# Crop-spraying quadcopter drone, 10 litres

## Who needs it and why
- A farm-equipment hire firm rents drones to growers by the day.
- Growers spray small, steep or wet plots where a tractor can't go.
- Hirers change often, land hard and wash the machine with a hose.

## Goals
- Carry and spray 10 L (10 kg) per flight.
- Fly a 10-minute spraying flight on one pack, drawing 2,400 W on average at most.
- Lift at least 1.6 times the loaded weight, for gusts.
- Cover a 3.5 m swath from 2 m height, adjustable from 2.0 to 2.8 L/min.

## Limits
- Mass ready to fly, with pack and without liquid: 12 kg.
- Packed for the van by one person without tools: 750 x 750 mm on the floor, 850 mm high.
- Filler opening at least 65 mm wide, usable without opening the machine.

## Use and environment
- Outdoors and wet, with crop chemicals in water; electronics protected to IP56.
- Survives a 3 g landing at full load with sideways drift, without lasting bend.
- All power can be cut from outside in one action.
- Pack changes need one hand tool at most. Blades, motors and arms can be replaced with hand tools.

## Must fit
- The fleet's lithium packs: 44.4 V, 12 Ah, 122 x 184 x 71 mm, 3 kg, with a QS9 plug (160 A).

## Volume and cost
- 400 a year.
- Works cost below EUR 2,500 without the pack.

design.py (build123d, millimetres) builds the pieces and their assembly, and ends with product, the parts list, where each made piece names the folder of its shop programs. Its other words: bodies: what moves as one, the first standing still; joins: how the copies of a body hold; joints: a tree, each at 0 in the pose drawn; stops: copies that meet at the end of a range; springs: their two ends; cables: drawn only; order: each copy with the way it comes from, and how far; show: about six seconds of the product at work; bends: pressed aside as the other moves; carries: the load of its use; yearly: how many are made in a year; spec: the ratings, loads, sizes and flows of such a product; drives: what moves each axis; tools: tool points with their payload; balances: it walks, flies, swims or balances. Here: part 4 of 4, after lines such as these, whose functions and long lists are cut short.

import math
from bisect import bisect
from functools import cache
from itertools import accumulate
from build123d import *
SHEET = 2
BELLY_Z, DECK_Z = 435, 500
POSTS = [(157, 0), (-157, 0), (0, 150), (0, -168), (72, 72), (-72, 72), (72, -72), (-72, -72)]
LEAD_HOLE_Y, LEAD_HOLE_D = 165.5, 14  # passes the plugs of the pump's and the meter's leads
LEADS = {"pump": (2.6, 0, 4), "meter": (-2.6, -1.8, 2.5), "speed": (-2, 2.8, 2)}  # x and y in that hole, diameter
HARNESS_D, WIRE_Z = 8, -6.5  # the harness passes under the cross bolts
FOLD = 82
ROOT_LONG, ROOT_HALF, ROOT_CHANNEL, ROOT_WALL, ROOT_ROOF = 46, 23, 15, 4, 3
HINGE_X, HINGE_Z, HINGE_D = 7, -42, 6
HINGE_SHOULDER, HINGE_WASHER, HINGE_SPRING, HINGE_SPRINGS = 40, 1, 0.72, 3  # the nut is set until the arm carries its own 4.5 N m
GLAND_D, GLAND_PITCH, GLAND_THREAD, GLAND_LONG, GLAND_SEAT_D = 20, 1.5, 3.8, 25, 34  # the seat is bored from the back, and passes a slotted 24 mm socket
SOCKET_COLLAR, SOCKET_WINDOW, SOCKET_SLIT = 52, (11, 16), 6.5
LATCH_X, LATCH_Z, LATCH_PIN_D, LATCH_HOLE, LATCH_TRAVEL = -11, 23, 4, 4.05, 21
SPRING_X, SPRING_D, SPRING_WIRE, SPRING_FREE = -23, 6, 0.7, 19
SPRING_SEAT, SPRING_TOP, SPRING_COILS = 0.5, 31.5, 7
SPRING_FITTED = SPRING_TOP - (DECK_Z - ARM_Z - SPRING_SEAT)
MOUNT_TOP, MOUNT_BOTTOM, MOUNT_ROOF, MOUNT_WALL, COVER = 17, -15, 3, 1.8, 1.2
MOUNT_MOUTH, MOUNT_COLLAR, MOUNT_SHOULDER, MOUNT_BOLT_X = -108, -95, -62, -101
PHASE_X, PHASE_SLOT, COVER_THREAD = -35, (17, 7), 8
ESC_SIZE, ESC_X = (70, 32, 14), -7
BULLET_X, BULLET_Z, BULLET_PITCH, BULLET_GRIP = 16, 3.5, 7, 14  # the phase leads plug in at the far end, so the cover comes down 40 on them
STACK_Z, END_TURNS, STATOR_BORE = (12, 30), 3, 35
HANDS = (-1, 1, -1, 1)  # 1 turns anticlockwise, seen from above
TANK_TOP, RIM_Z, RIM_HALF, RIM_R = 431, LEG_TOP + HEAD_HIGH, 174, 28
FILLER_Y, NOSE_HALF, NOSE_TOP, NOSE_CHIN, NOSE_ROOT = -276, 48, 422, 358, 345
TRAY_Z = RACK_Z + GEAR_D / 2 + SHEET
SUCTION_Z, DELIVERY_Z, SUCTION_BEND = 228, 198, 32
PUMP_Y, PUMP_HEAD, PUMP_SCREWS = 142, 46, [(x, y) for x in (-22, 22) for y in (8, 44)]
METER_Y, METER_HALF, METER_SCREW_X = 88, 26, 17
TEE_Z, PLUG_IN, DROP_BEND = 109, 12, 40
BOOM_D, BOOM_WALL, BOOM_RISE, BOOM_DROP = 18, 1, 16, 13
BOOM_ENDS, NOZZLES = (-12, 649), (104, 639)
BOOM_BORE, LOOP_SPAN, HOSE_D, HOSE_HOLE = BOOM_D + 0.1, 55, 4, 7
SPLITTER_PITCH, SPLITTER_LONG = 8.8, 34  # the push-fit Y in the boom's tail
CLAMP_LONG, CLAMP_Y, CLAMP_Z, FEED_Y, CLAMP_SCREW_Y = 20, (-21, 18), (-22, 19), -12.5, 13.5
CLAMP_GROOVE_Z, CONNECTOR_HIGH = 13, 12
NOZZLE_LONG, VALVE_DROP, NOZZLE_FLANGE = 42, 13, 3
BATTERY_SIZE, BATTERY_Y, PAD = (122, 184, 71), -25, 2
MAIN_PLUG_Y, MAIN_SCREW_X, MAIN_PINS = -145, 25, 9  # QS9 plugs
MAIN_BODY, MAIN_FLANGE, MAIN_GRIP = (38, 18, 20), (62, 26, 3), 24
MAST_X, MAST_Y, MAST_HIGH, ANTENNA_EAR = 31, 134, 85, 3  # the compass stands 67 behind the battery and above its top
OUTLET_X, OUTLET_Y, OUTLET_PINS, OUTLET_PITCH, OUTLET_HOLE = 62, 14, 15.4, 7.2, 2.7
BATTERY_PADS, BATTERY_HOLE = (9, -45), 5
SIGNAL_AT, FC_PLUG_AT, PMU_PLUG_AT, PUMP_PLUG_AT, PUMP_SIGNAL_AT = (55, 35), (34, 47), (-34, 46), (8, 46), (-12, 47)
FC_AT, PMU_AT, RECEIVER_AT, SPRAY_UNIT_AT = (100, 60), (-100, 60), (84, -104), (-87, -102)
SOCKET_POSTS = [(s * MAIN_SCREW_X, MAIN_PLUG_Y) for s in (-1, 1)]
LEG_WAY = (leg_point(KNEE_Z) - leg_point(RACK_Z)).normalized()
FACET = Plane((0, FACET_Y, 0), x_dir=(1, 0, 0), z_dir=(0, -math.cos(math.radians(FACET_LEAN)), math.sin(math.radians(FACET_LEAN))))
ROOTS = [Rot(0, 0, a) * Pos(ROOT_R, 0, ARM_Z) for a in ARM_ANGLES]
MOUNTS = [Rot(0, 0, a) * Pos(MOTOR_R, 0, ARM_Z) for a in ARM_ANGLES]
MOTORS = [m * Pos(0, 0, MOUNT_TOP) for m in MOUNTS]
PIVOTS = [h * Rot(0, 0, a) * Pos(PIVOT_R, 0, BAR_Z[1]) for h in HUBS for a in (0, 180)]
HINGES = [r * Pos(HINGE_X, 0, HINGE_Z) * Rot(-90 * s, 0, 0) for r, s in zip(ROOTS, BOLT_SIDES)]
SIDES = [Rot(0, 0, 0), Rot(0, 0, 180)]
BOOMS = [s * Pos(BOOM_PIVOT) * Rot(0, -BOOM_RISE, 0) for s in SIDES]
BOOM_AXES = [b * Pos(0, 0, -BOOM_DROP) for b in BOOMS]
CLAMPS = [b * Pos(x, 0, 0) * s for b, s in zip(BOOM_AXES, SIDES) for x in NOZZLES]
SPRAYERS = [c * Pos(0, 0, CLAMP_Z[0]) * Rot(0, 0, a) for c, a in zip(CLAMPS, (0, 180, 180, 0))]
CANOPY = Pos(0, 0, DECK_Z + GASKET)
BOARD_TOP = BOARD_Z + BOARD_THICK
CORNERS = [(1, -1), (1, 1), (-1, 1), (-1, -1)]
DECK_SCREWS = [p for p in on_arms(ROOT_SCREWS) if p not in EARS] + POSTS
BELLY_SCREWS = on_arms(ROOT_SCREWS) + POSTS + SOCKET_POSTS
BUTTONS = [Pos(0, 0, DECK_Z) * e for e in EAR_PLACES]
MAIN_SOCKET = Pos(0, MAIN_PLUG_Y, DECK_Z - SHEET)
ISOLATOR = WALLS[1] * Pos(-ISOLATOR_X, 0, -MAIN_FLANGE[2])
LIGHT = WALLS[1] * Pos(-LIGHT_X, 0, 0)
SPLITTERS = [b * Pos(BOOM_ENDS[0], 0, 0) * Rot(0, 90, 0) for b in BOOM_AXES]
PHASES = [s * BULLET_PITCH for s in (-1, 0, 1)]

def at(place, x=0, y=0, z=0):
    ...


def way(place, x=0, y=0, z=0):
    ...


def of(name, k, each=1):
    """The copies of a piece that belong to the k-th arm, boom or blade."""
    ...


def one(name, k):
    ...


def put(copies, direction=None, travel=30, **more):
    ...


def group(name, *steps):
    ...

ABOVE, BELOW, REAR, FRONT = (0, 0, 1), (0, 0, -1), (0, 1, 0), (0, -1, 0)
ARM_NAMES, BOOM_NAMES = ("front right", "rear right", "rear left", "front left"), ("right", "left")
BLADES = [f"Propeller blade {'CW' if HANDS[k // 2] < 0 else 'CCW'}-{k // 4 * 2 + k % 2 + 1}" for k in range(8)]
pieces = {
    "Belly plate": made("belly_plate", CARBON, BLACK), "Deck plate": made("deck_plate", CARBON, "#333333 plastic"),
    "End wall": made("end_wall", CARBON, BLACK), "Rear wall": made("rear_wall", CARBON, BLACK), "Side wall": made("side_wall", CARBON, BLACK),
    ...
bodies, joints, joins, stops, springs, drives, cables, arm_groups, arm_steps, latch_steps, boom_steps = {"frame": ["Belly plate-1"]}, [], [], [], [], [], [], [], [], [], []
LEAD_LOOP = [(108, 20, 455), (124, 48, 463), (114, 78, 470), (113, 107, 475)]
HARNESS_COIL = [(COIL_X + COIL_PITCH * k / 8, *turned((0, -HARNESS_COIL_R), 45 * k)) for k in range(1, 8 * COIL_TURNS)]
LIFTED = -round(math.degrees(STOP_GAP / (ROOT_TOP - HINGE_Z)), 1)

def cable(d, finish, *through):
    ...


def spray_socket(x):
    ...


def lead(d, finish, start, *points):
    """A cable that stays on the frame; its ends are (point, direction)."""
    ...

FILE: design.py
for k, (name, root, mount, motor, (i, j)) in enumerate(zip(ARM_NAMES, ROOTS, MOUNTS, MOTORS, CORNERS)):
    arm, latch, rotor = f"{name} arm", f"{name} latch", f"{name} rotor"
    n = lambda piece: one(piece, k)
    out, across, bolt_way = way(root, x=1), way(root, y=1), way(HINGES[k], z=1)
    back, nut_way = way(root, x=-1), way(HINGES[k], z=-1)
    outer, inner = of("Bearing outer ring", k, 2), of("Bearing inner ring", k, 2)
    bodies[arm] = [*map(n, ("Arm socket", "Hinge bolt", "Hinge nut washer", "Hinge nut", "Stop pin", "Arm tube", "Motor mount", "Harness bush", "Mount cover", "Speed controller", "Phase grommet",
                            "Motor base", "Motor stator", "Stator dowel", "Wave spring")), *of("Hinge spring", k, HINGE_SPRINGS), *of("Phase plug", k, 3),
                   *of("Clamp bolt", k, 2), *of("Clamp nut", k, 2), *of("Cover screw, thread lock", k, 4), *of("Motor screw, thread lock", k, 4), *outer]
    bodies[latch] = [n("Latch lever"), n("Latch pin"), n("Latch clip"), n("Latch label")]
    bodies[rotor] = [*map(n, ("Motor shaft", "Bearing spacer", "Shaft washer", "Shaft screw, thread lock", "Motor bell", "Rotor ring", "Rotor magnets", "Propeller hub", "Hub strap")),
                     *inner, *of("Hub screw, thread lock", k, 4), *of("Blade sleeve", k, 2), *of("Blade washer", k, 4), *of("Blade spring", k, 2), *of("Blade bolt", k, 2), *of("Blade nut", k, 2)]
    joints += [{"name": latch, "type": "hinge", "on": "frame", "moves": latch, "at": at(root, LATCH_X, 0, LATCH_Z), "axis": way(root, y=-1), "range": [0, LATCH_TRAVEL]},
               {"name": f"{name} fold", "type": "hinge", "on": "frame", "moves": arm, "at": at(root, HINGE_X, 0, HINGE_Z), "axis": across, "range": [LIFTED, FOLD],
                "after": {latch: LATCH_TRAVEL}, "holds_by": [n("Latch lever"), n("Arm socket")]},
               {"name": rotor, "type": "hinge", "on": arm, "moves": rotor, "at": at(motor), "axis": [0, 0, HANDS[k]]}]
    stops += [{"joint": f"{name} fold", "at": LIFTED, "between": [n("Arm socket"), n("Root block")]}, {"joint": f"{name} fold", "at": FOLD, "between": [n("Stop pin"), n("Root block")]},
              {"joint": latch, "at": 0, "between": [n("Latch lever"), n("Root block")]}, {"joint": latch, "at": LATCH_TRAVEL, "between": [n("Latch lever"), "Deck plate-1"]}]
    springs.append({"copy": n("Latch spring"), "from": ["frame", at(root, SPRING_X, 0, SPRING_TOP - SPRING_FITTED)], "to": [latch, at(root, SPRING_X, 0, SPRING_TOP)]})
    drives.append({"joint": rotor, "by": [n("Motor stator"), n("Rotor magnets")], "rated": 2, "peak": 4, "speed": 25200})
    joins += [*[[bush, n("Root block"), "press"] for bush in of("Hinge bush", k, 2)], [n("Latch clip"), n("Latch pin"), "snap"], [n("Latch label"), n("Latch lever"), "glue"], [n("Stop pin"), n("Arm socket"), "press"],
              *[[c, n("Root block"), "glue"] for c in of("Hinge friction washer", k, 2)], [n("Phase grommet"), n("Motor mount"), "snap"], [n("Harness bush"), n("Motor mount"), "snap"],
              [n("Speed controller"), n("Mount cover"), "glue"], [n("Motor stator"), n("Motor base"), "glue"], [n("Motor shaft"), n("Motor bell"), "press"],
              [n("Rotor ring"), n("Motor bell"), "glue"], [n("Rotor magnets"), n("Rotor ring"), "glue"],
              [outer[0], n("Motor base"), "press"], *[[r, n("Motor shaft"), "press"] for r in inner], [n("Stator dowel"), n("Motor base"), "press"],
              *[[c, n("Root block"), "press"] for c in of("Root dowel", k, 2)], *[[c, n("Speed controller"), "press"] for c in of("Phase plug", k, 3)],
              [n("Arm outlet"), "Power board-1", "solder"], [n("Arm fuse"), "Power board-1", "solder"], [n("Arm plug"), n("Arm outlet"), "press"]]
    blade_steps = []
    for b in (2 * k, 2 * k + 1):
        blade_name = f"{name} blade {b % 2 + 1}"
        bodies[blade_name] = [BLADES[b], one("Blade bush", b)]
        joins.append([BLADES[b], one("Blade bush", b), "overmould"])
        arm_groups.append(group(blade_name, put(one("Blade bush", b)), put(BLADES[b], ABOVE)))
        under, over = of("Blade washer", b, 2)
        joints.append({"name": blade_name, "type": "hinge", "on": rotor, "moves": blade_name, "at": at(PIVOTS[b]), "axis": [0, 0, 1], "range": [-90, 90], "holds_by": [over, BLADES[b]]})
        blade_steps += [put(one("Blade sleeve", b), ABOVE), put(under, ABOVE), put(f"@{blade_name}", ABOVE), put(over, ABOVE), put(one("Blade spring", b), ABOVE)]
    arm_groups += [
        group(f"{name} bell", put(n("Rotor ring")), put(n("Rotor magnets"), ABOVE, 60), put(n("Motor bell"), ABOVE, 60), put(n("Motor shaft"), ABOVE, 60)),
        group(f"{name} motor", put(n("Motor base")), put([outer[0], inner[0]], BELOW), put([n("Bearing spacer"), n("Wave spring")], ABOVE), put([outer[1], inner[1]], ABOVE),
              put(n("Stator dowel"), ABOVE), put(n("Motor stator"), ABOVE, 40), put(f"@{name} bell", ABOVE, 60), put(n("Shaft washer"), BELOW), put(n("Shaft screw, thread lock"), BELOW)),
        group(f"{name} controller", put(n("Mount cover")), put(n("Speed controller"), ABOVE), put(of("Phase plug", k, 3), back, 12)),
        # The finished propeller is balanced on an arbor in its pilot to 10 g mm, 1 N in hover, by dressing the heavier tip; it is then marked and changed as one.
        group(f"{name} propeller", put(n("Propeller hub")), *blade_steps, put(n("Hub strap"), ABOVE), put(of("Blade bolt", k, 2), ABOVE), put(of("Blade nut", k, 2), BELOW)),
        group(arm, put(n("Motor mount")), put(n("Phase grommet"), BELOW, 45), put(f"@{name} motor", ABOVE), put(of("Motor screw, thread lock", k, 4), BELOW, 50),
              put(n("Harness bush"), path=[way(root, x=10), way(root, z=-40)]), put(f"@{name} controller", BELOW), put(of("Cover screw, thread lock", k, 4), BELOW),
              put(n("Arm tube"), back, 60), put(n("Arm socket"), back, 80), put(n("Stop pin"), way(root, y=-1), 50), put(of("Clamp bolt", k, 2), bolt_way, 60), put(of("Clamp nut", k, 2), nut_way)),
        group(f"{name} root", put(n("Root block")), *[put(c, side) for piece in ("Hinge bush", "Hinge friction washer") for c, side in zip(of(piece, k, 2), (bolt_way, nut_way))],
              put(of("Root dowel", k, 2), BELOW))]
    arm_steps += [put(f"@{arm}", out, 40), *[put(c, bolt_way) for c in of("Hinge spring", k, HINGE_SPRINGS)], put(n("Hinge bolt"), bolt_way, 60), put(n("Hinge nut washer"), nut_way), put(n("Hinge nut"), nut_way),
                  put(n("Root gland"), back, 55), put(n("Arm plug"), (i, 0, 0), 12)]
    latch_steps += [put(n("Latch spring"), ABOVE), put(n("Latch lever"), ABOVE), put(n("Latch pin"), bolt_way, 30), put(n("Latch clip"), out, 10), put(n("Latch label"), ABOVE)]
    # The harness is clamped in the root's gland and the mount's bush, and slides through neither. Between them it is heat-set to a retractile coil, which gives 60 mm; the fold takes 50,
    # and the coil draws that back into the tube, clear of the stop faces. The cross bolts are plain where it passes them.
    plug_x, plug_z = i * (OUTLET_X + 14), BOARD_TOP + 4.1
    cable(HARNESS_D, "black rubber", ("frame", (plug_x, j * OUTLET_Y, plug_z), (i, 0, 0)), *[("frame", (i * u, j * v, z)) for u, v, z in LEAD_LOOP],
          *[("frame", at(root, x, 0, WIRE_Z), out) for x in (-ROOT_WALL - GLAND_LONG, -ROOT_WALL)], (arm, at(root, SOCKET_COLLAR, 0, WIRE_Z), out), *[(arm, at(root, *p)) for p in HARNESS_COIL],
          *[(arm, at(mount, x, 0, WIRE_Z), out) for x in (MOUNT_COLLAR, MOUNT_SHOULDER, ESC_X - ESC_SIZE[0] / 2)])
    lead(2.5, "white rubber", ((i * SIGNAL_AT[0], j * SIGNAL_AT[1], BOARD_TOP), ABOVE), (i * 64, j * 25, 475), ((plug_x - i * 3, j * OUTLET_Y, plug_z + 4.1), BELOW))
    for y, finish in zip(PHASES, ("red rubber", "yellow rubber", "blue rubber")):
        cable(3.5, finish, (arm, at(motor, PHASE_X, y / 2, STACK_Z[0] - END_TURNS), BELOW), (arm, at(mount, PHASE_X, y / 2, MOUNT_TOP - 1), BELOW),
              (arm, at(mount, PHASE_X + 14, y / 2, BULLET_Z - 1), out), (arm, at(mount, BULLET_X - BULLET_GRIP, y, BULLET_Z), out))

for k, (name, boom, axis, side) in enumerate(zip(BOOM_NAMES, BOOMS, BOOM_AXES, (1, -1))):
    body, n, along = f"{name} boom", lambda piece: one(piece, k), way(boom, x=1)
    sprayer = ("Nozzle clamp", "Nozzle screw", "Nozzle nut", "Nozzle connector", "Blanking screw", "Nozzle body", "Nozzle O-ring", "Nozzle tip", "Nozzle cap")
    washers, up, down = of("Friction washer", k, 2), way(boom, z=1), way(boom, z=-1)
    bodies[body] = [*map(n, ("Boom socket", "Boom tube", "Boom plug", "Hose splitter")), *washers, *[c for piece in sprayer for c in of(piece, k, 2)]]
    joints.append({"name": f"{body} fold", "type": "hinge", "on": "frame", "moves": body, "at": at(boom), "axis": way(boom, y=-1), "range": [0, 90 - BOOM_RISE],
                   "holds_by": [washers[0], n("Boom bracket")]})
    stops += [{"joint": f"{body} fold", "at": 0, "between": [n("Boom socket"), n("Boom bracket")]}, {"joint": f"{body} fold", "at": 90 - BOOM_RISE, "between": [n("Boom tube"), n("Boom clip")]}]
    joins += [[n("Boom tube"), n("Boom socket"), "glue"], [n("Boom bracket"), n("Low brace"), "clamp"], [n("Bracket cap"), n("Low brace"), "clamp"],
              [n("Boom plug"), n("Boom tube"), "press"], [n("Hose splitter"), n("Boom socket"), "press"], [n("Bracket dowel"), n("Bracket cap"), "press"],
              *[[c, n("Boom socket"), "glue"] for c in washers]]
    nozzle_steps = []
    for c in (2 * k, 2 * k + 1):
        joins += [[one("Nozzle clamp", c), n("Boom tube"), "clamp"],
                  [one("Nozzle cap", c), one("Nozzle body", c), "press"]]  # the cap locks by a quarter turn
        arm_groups.append(group(f"nozzle {c + 1}", put(one("Nozzle body", c)), put(one("Nozzle O-ring", c), up)))
        nozzle_steps += [put(one("Nozzle clamp", c), along, BOOM_ENDS[1] - NOZZLES[c % 2] + 20), put(one("Nozzle connector", c), up), put(one("Blanking screw", c), way(CLAMPS[c], y=-1)),
                         put(f"@nozzle {c + 1}", down), put(one("Nozzle screw", c), up, 50), put(one("Nozzle nut", c), down), put(one("Nozzle tip", c), down), put(one("Nozzle cap", c), down)]
        # Each hose is pushed in at its hole until it shows at the boom's tail, and plugged into the splitter there.
        x, y = NOZZLES[c % 2] - LOOP_SPAN, (0.5 - c % 2) * SPLITTER_PITCH
        beside = [(body, at(axis, NOZZLES[0], y), along)] * (c % 2)
        cable(HOSE_D, "clear", (body, at(axis, BOOM_ENDS[0], y), along), *beside, (body, at(axis, x - 14, 0, -5), along), (body, at(axis, x, 0, BOOM_D / 2), up),
              (body, at(axis, x + LOOP_SPAN / 2, side * FEED_Y / 2, 46), along), (body, at(CLAMPS[c], 0, FEED_Y, CLAMP_GROOVE_Z + CONNECTOR_HIGH), down))
    arm_groups.append(group(body, put(n("Boom tube")), put(n("Boom socket"), way(boom, x=-1), 50), put(washers[0], way(boom, y=-1)), put(washers[1], way(boom, y=1)), *nozzle_steps,
                            put(n("Hose splitter"), way(boom, x=-1)), put(n("Boom plug"), along)))
    arm_groups.append(group(f"{name} cap", put(n("Bracket cap")), put(n("Bracket dowel"), way(boom, x=-1))))
    boom_steps += [put(f"@{name} cap", way(boom, x=-1)), put(n("Boom bracket"), along), put(of("Bracket screw, thread lock", k, 4), way(boom, x=-1)), put(f"@{body}", along, 70),
                   put(n("Pivot spacer"), way(boom, y=1)), *[put(c, way(boom, y=-1)) for c in of("Disc spring", k, 2)], put(n("Boom bolt"), way(boom, y=-1), 60), put(n("Boom nut"), way(boom, y=1))]
    bow = [(side * x, y, z) for x, y, z in ((54, 12, 96), (82, 50, 62), (114, 50, 46), (126, 12, 64))]  # its slack for the fold
    cable(6, "clear", ("frame", (side * 20, 0, TEE_Z), (side, 0, 0)), *[("frame", p) for p in bow], (body, at(SPLITTERS[k], z=-SPLITTER_LONG), along))

bodies["canopy"] = ["Canopy-1", "Canopy gasket-1", "Vent membrane-1", "Lift tab-1", "Tab sealant-1", *of("Tab rivet", 0, 3), *of("Ear pad", 0, 4)]
BUTTON_NAMES = [f"{name} button" for name in ARM_NAMES]
for k, (name, button) in enumerate(zip(BUTTON_NAMES, BUTTONS)):
    bodies[name] = [one("Turn button", k)]
    joints.append({"name": name, "type": "hinge", "on": "frame", "moves": name, "at": at(button), "axis": list(ABOVE), "range": [0, 90], "holds_by": [one("Turn button", k), one("Button stud, nylon patch", k)]})
joints.append({"name": "canopy", "type": "slide", "on": "frame", "moves": "canopy", "at": at(CANOPY), "axis": list(ABOVE), "range": [0, 140], "comes_out": True,
               "after": dict.fromkeys(BUTTON_NAMES, 90), "holds_by": "hand"})

bodies["pump motor"] = ["Pump motor bell-1"]
joints.append({"name": "pump", "type": "hinge", "on": "frame", "moves": "pump motor", "at": [0, PUMP_Y, TRAY_Z + 30], "axis": [0, 1, 0]})
drives.append({"joint": "pump", "by": ["Pump-1", "Pump motor bell-1"], "rated": 0.15, "peak": 0.3, "speed": 18000})

# The plus lead goes to the isolator and back, side by side, so that the compass sees little of it.
SOCKET_BACK, MAIN_PADS = MAIN_SOCKET.position.Z - MAIN_BODY[2], [(s * BATTERY_PADS[0], BATTERY_PADS[1], BOARD_TOP) for s in (-1, 1)]
for s, finish in ((-1, "red rubber"), (1, "black rubber")):
    lead(6, finish, ((s * MAIN_PINS, BATTERY_Y - BATTERY_SIZE[1] / 2, DECK_Z + 56), FRONT), (at(MAIN_SOCKET, s * MAIN_PINS, 0, MAIN_FLANGE[2] + MAIN_GRIP), BELOW))
lead(6, "black rubber", ((MAIN_PINS, MAIN_PLUG_Y, SOCKET_BACK), BELOW), (MAIN_PINS, -122, 456), (MAIN_PINS, -68, 471), (MAIN_PADS[1], BELOW))
lead(6, "red rubber", ((-MAIN_PINS, MAIN_PLUG_Y, SOCKET_BACK), BELOW), (-12, -122, 456), (-27, -50, 474), (-34, 20, 478), (-54, 105, 472), (at(ISOLATOR, MAIN_PINS, 0, -MAIN_BODY[2]), REAR))
lead(6, "red rubber", (at(ISOLATOR, -MAIN_PINS, 0, -MAIN_BODY[2]), FRONT), (-47, 105, 472), (-27, 20, 478), (-14, -22, 472), (MAIN_PADS[0], BELOW))
lead(4, "red rubber", ((*PMU_PLUG_AT, BOARD_TOP), ABOVE), (-56, 14, 480), (-86, -12, 486), (-90, 4, 503), ((PMU_AT[0] + 10, PMU_AT[1] - 24, DECK_Z + 7), REAR))
lead(3.5, "grey rubber", ((*FC_PLUG_AT, BOARD_TOP), ABOVE), (56, 14, 480), (88, -12, 486), (92, 4, 504), ((FC_AT[0] - 8, FC_AT[1] - 27, DECK_Z + 10), REAR))
lead(3, "grey rubber", ((PMU_AT[0] + 10, PMU_AT[1] + 24, DECK_Z + 7), REAR), (-68, 103, 507), (0, 103, 507), (78, 105, 510), ((FC_AT[0], FC_AT[1] + 27, DECK_Z + 10), FRONT))
lead(3, "grey rubber", ((PMU_AT[0], PMU_AT[1] - 24, DECK_Z + 7), FRONT), (-98, 6, 506), (-92, -6, 490), (-72, 20, 486), (-10, 95, 488), (48, 132, 474), (at(LIGHT, z=-10), REAR))
lead(3, "grey rubber", ((PMU_AT[0] - 10, PMU_AT[1] + 24, DECK_Z + 7), REAR), (-94, 108, 518), (-52, 96, 560), (-14, 90, 584), ((0, MAST_Y - 25, DECK_Z + MAST_HIGH + 4), REAR))
lead(3, "grey rubber", spray_socket(-15), (-103, -58, 512), (-108, -5, 513), ((PMU_AT[0] - 10, PMU_AT[1] - 24, DECK_Z + 7), REAR))
lead(3, "grey rubber", ((RECEIVER_AT[0], RECEIVER_AT[1] + 20, DECK_Z + 6), REAR), (90, -56, 510), (106, -5, 512), ((FC_AT[0] + 8, FC_AT[1] - 27, DECK_Z + 10), REAR))
lead(2.5, "white rubber", spray_socket(-5), (-92, -58, 508), (-92, -30, 508), (-90, -8, 493), (-74, 14, 490), (-28, 32, 486), ((*PUMP_SIGNAL_AT, BOARD_TOP), BELOW))


def through_belly(name):
    """A lead's way down through the grommet and behind the tank."""
    x, y, _ = LEADS[name]
    return [(x, LEAD_HOLE_Y + y, z) for z in (BELLY_Z + 12, BELLY_Z + SHEET, BELLY_Z, 400, 330)]


lead(4, "black rubber", ((*PUMP_PLUG_AT, BOARD_TOP), ABOVE), (14, 75, 476), (22, 135, 476), (9, LEAD_HOLE_Y - 3, 466), *through_belly("pump"), ((2.6, LEAD_HOLE_Y, TRAY_Z + 54), BELOW))
lead(2.5, "white rubber", spray_socket(5), (-82, -58, 510), (-84, -30, 510), (-88, -6, 493), (-98, 50, 492), (-88, 92, 490), (-36, 130, 484), (-10, LEAD_HOLE_Y - 4, 466),
     *through_belly("meter"), (22, 128, 262), (34, METER_Y + 4, 222), ((12, METER_Y, TRAY_Z + 19), (-1, 0, 0)))
lead(2, "grey rubber", spray_socket(15), (-73, -58, 510), (-76, -30, 510), (-82, -6, 492), (-102, 50, 487), (-90, 96, 486), (-38, 136, 481), (-9, LEAD_HOLE_Y + 1, 466),
     *through_belly("speed"), ((-6, LEAD_HOLE_Y + 6, TRAY_Z + 54), BELOW))

# The gear is TIG welded in a jig. The soft-bent loops are aged only then, which hardens the welds with them; it is drilled for its posts and powder coated as one.
for k, side in enumerate(BOOM_NAMES):
    loop = one("Skid loop", k)
    joins += [[loop, c, "weld"] for c in (one("Low brace", k), one("High brace", k), "Cross tube-1", "Cross tube-2", *of("Leg head", k, 2))]
    joins += [[one("Rack rail", k), c, "weld"] for c in ("Cross tube-1", "Cross tube-2", "Pump tray-1")]
    arm_groups.append(group(f"{side} skid", put(loop), *[put(one(b, k), path=[way(SIDES[k], 30 * -LEG_WAY.X / LEG_WAY.Z, 0, -30), way(SIDES[k], x=40)]) for b in ("High brace", "Low brace")],
                            put(of("Leg head", k, 2), ABOVE)))
    arm_groups.append(group(f"{side} wall", put(one("Side wall", k)), put(one("Boom clip", k), way(SIDES[k], x=1)), put(of("Clip rivet", k, 2), way(SIDES[k], x=-1))))
WALL_NAMES = ("End wall-1", "Rear wall-1", "Side wall-1", "Side wall-2")
joins += [["Filler neck-1", "Tank-1", "weld"], ["Sump neck-1", "Tank-1", "weld"],  # spin-welded
          ["Vent valve-1", "Filler cap-1", "snap"], ["Grommet-1", "Belly plate-1", "snap"], ["Deck grommet-1", "Deck plate-1", "snap"],
          # push-fit collets grip the hoses, and sprung contacts the plugs
          ["Suction hose-1", "Outlet elbow-1", "press"], ["Suction hose-1", "Pump-1", "press"], ["Delivery hose-1", "Pump-1", "press"], ["Delivery hose-1", "Flow meter-1", "press"],
          ["Drop hose-1", "Flow meter-1", "press"], ["Drop hose-1", "Main tee-1", "press"], ["Battery plug-1", "Main socket-1", "press"], ["Isolator plug-1", "Isolator socket-1", "press"],
          ["Status light-1", "Rear wall-1", "glue"],
          *[[one("Wall sealant", k), c, "glue"] for k, wall in enumerate(WALL_NAMES) for c in (wall, "Belly plate-1")],
          *[[c, "Canopy-1", "glue"] for c in ("Vent membrane-1", "Canopy gasket-1", "Tab sealant-1", *of("Ear pad", 0, 4))], ["Flight controller-1", "Damping pad-1", "glue"],
          *[[c, "Deck plate-1", "glue"] for c in ("Damping pad-1", "Power module-1", "Receiver-1", "Spray interface-1", "Battery pad-1", "Battery pad-2")],
          *[[strap, c, "tie"] for strap in of("Battery strap", 0, 2) for c in ("Battery-1", "Deck plate-1")]]  # the straps close by hook and loop

order = [
    *arm_groups,
    group("gear", put("@right skid"), put(of("Cross tube", 0, 2), (-1, 0, 0)), put("Rack rail-1", (-1, 0, 0), 230), put("Rack rail-2", (-1, 0, 0), 150), put("@left skid", (-1, 0, 0)), put("Pump tray-1", ABOVE)),
    group("filler", put("Filler cap-1"), put("Filler gasket-1", BELOW), put("Vent valve-1", ABOVE)),
    group("tank", put("Tank-1"), put("Filler neck-1", ABOVE), put("Sump neck-1", BELOW),
          put("Strainer-1", BELOW), put("Outlet cap-1", BELOW), put("Outlet elbow-1", BELOW), put("Suction hose-1", (-1, 0, 0)), put("@filler", ABOVE, 40)),
    group("meter", put("Flow meter-1"), put("Delivery hose-1", REAR), put("Drop hose-1", FRONT), put("Main tee-1", BELOW)),
    group("board", put("Power board-1"), put([*of("Arm outlet", 0, 4), *of("Arm fuse", 0, 4)], ABOVE)),
    group("box", put("Belly plate-1"), *[put(f"@{name} root", ABOVE) for name in ARM_NAMES], put(of("Post", 0, len(POSTS + SOCKET_POSTS)), ABOVE), put(of("Belly screw, thread lock", 0, len(BELLY_SCREWS)), BELOW),
          put(of("Standoff", 0, 4), ABOVE), put(of("Board screw, thread lock", 0, 4), BELOW), put("@board", ABOVE), put(of("Board screw, thread lock", 1, 4), ABOVE),
          put("Main socket-1", ABOVE), put(of("Socket screw, thread lock", 0, 2), ABOVE)),
    group("rear wall", put("Rear wall-1"), put(["Isolator socket-1", "Status light-1"], FRONT), put(of("Isolator screw", 0, 2), REAR), put(of("Isolator nut", 0, 2), FRONT)),
    group("deck", put("Deck plate-1"), put("Deck grommet-1", ABOVE), put([*of("Mast", 0, 2), *of("Battery stop", 0, 4)], ABOVE), put([*of("Mast screw, nylon patch", 0, 2), *of("Stop screw, nylon patch", 0, 4)], BELOW),
          put(["Damping pad-1", "Power module-1", "Receiver-1", "Spray interface-1", "Battery pad-1", "Battery pad-2"], ABOVE), put("Flight controller-1", ABOVE)),
    group("canopy", put("Canopy-1"), put("Vent membrane-1", BELOW, 130), put("Lift tab-1", REAR), put(of("Tab rivet", 0, 3), list(FACET.z_dir)),
          put("Tab sealant-1", in_place="poured"), put(of("Ear pad", 0, 4), ABOVE), put("Canopy gasket-1", BELOW)),
    put("@gear"), put(of("Leg post", 0, 4), ABOVE), put(of("Leg screw, thread lock", 0, 2), (1, 0, 0), 40), put(of("Leg screw, thread lock", 1, 2), (-1, 0, 0), 40),
    put("@meter", ABOVE, 110), put(of("Pump screw, thread lock", 2, 2), BELOW), put("@tank", ABOVE, 220), put(["Pump-1", "Pump motor bell-1"], REAR, 110), put(of("Pump screw, thread lock", 0, 4), BELOW),
    put(of("Tank buffer", 0, 4), ABOVE), put("@box", ABOVE, 60), put(of("Leg washer", 0, 4), ABOVE, 70), put(of("Leg bolt, thread lock", 0, 4), ABOVE, 90), put("Grommet-1", ABOVE),
    *arm_steps, put("End wall-1", ABOVE, 70), *[put(f"@{side} wall", ABOVE, 70) for side in ("rear", *BOOM_NAMES)], put(of("Wall sealant", 0, 4), in_place="poured"), put(of("Wall gasket", 0, 4), ABOVE),
    put("@deck", ABOVE, 40), put(of("Deck screw, thread lock", 0, len(DECK_SCREWS)), ABOVE),
    put("Satellite antenna-1", ABOVE), put(of("Mast screw, nylon patch", 1, 2), ABOVE), *boom_steps, put("Battery-1", ABOVE), put(of("Battery strap", 0, 2), in_place="threaded"), put("Battery plug-1", ABOVE),
    *latch_steps, put("@canopy", ABOVE, 140), *[put([one("Button stud, nylon patch", k), one("Turn button", k)], ABOVE) for k in range(4)],
    *[step for k, name in enumerate(ARM_NAMES) for step in (put(f"@{name} propeller", ABOVE), put(of("Hub screw, thread lock", k, 4), ABOVE, 40))], put("Isolator plug-1", REAR)]


def each(part, value):
    return {f"{name} {part}": value for name in ARM_NAMES}


def booms(value):
    return {f"{name} boom fold": value for name in BOOM_NAMES}


product = {
    "name": "Agricultural spraying quadcopter drone, 10 L",
    "yearly": 400,
    "pieces": pieces, "bodies": bodies, "joins": joins, "joints": joints, "stops": stops, "springs": springs, "drives": drives, "cables": cables, "order": order,
    "bends": [[one("Boom clip", k), one("Boom tube", k)] for k in range(2)],
    "tools": [{"on": "Tank-1", "at": [0, 0, TANK_TOP], "payload_kg": 10}],
    "carries": [{"on": ["Tank-1"], "newtons": 100}],
    "balances": True,
    "show": [{"move": {**each("blade 1", 88), **each("blade 2", -88), **each("latch", LATCH_TRAVEL)}, "seconds": 0.6}, {"move": {**each("fold", FOLD), **booms(90 - BOOM_RISE)}, "seconds": 1.2},
             {"move": {**each("fold", 0), **booms(0)}, "seconds": 1.2}, {"move": {**each("blade 1", 0), **each("blade 2", 0), **each("latch", 0)}, "seconds": 0.6},
             {"move": {**each("rotor", 2160), "pump": 2160}, "seconds": 3, "steady": True}],
    "spec": {"grams": 12000, "volts": 44.4, "watts": 2400, "run_hours": 0.17, "rpm": 3000, "ip": 56, "use": "outdoor, wet", "size": [None, None, 620],
             "flows": [{"of": "water", "bar": 0, "in": [0, FILLER_Y, NOSE_TOP], "out": [0, PUMP_Y, SUCTION_Z], "bore": 4},
                       {"of": "water", "bar": 6, "in": [0, PUMP_Y, DELIVERY_Z], "out": [18, 0, TEE_Z], "bore": 4},
                       {"of": "water", "bar": 6, "in": at(CLAMPS[0], 0, FEED_Y, CLAMP_GROOVE_Z + 6), "out": at(SPRAYERS[0], z=-NOZZLE_LONG - 14), "bore": 0.8}]},
}
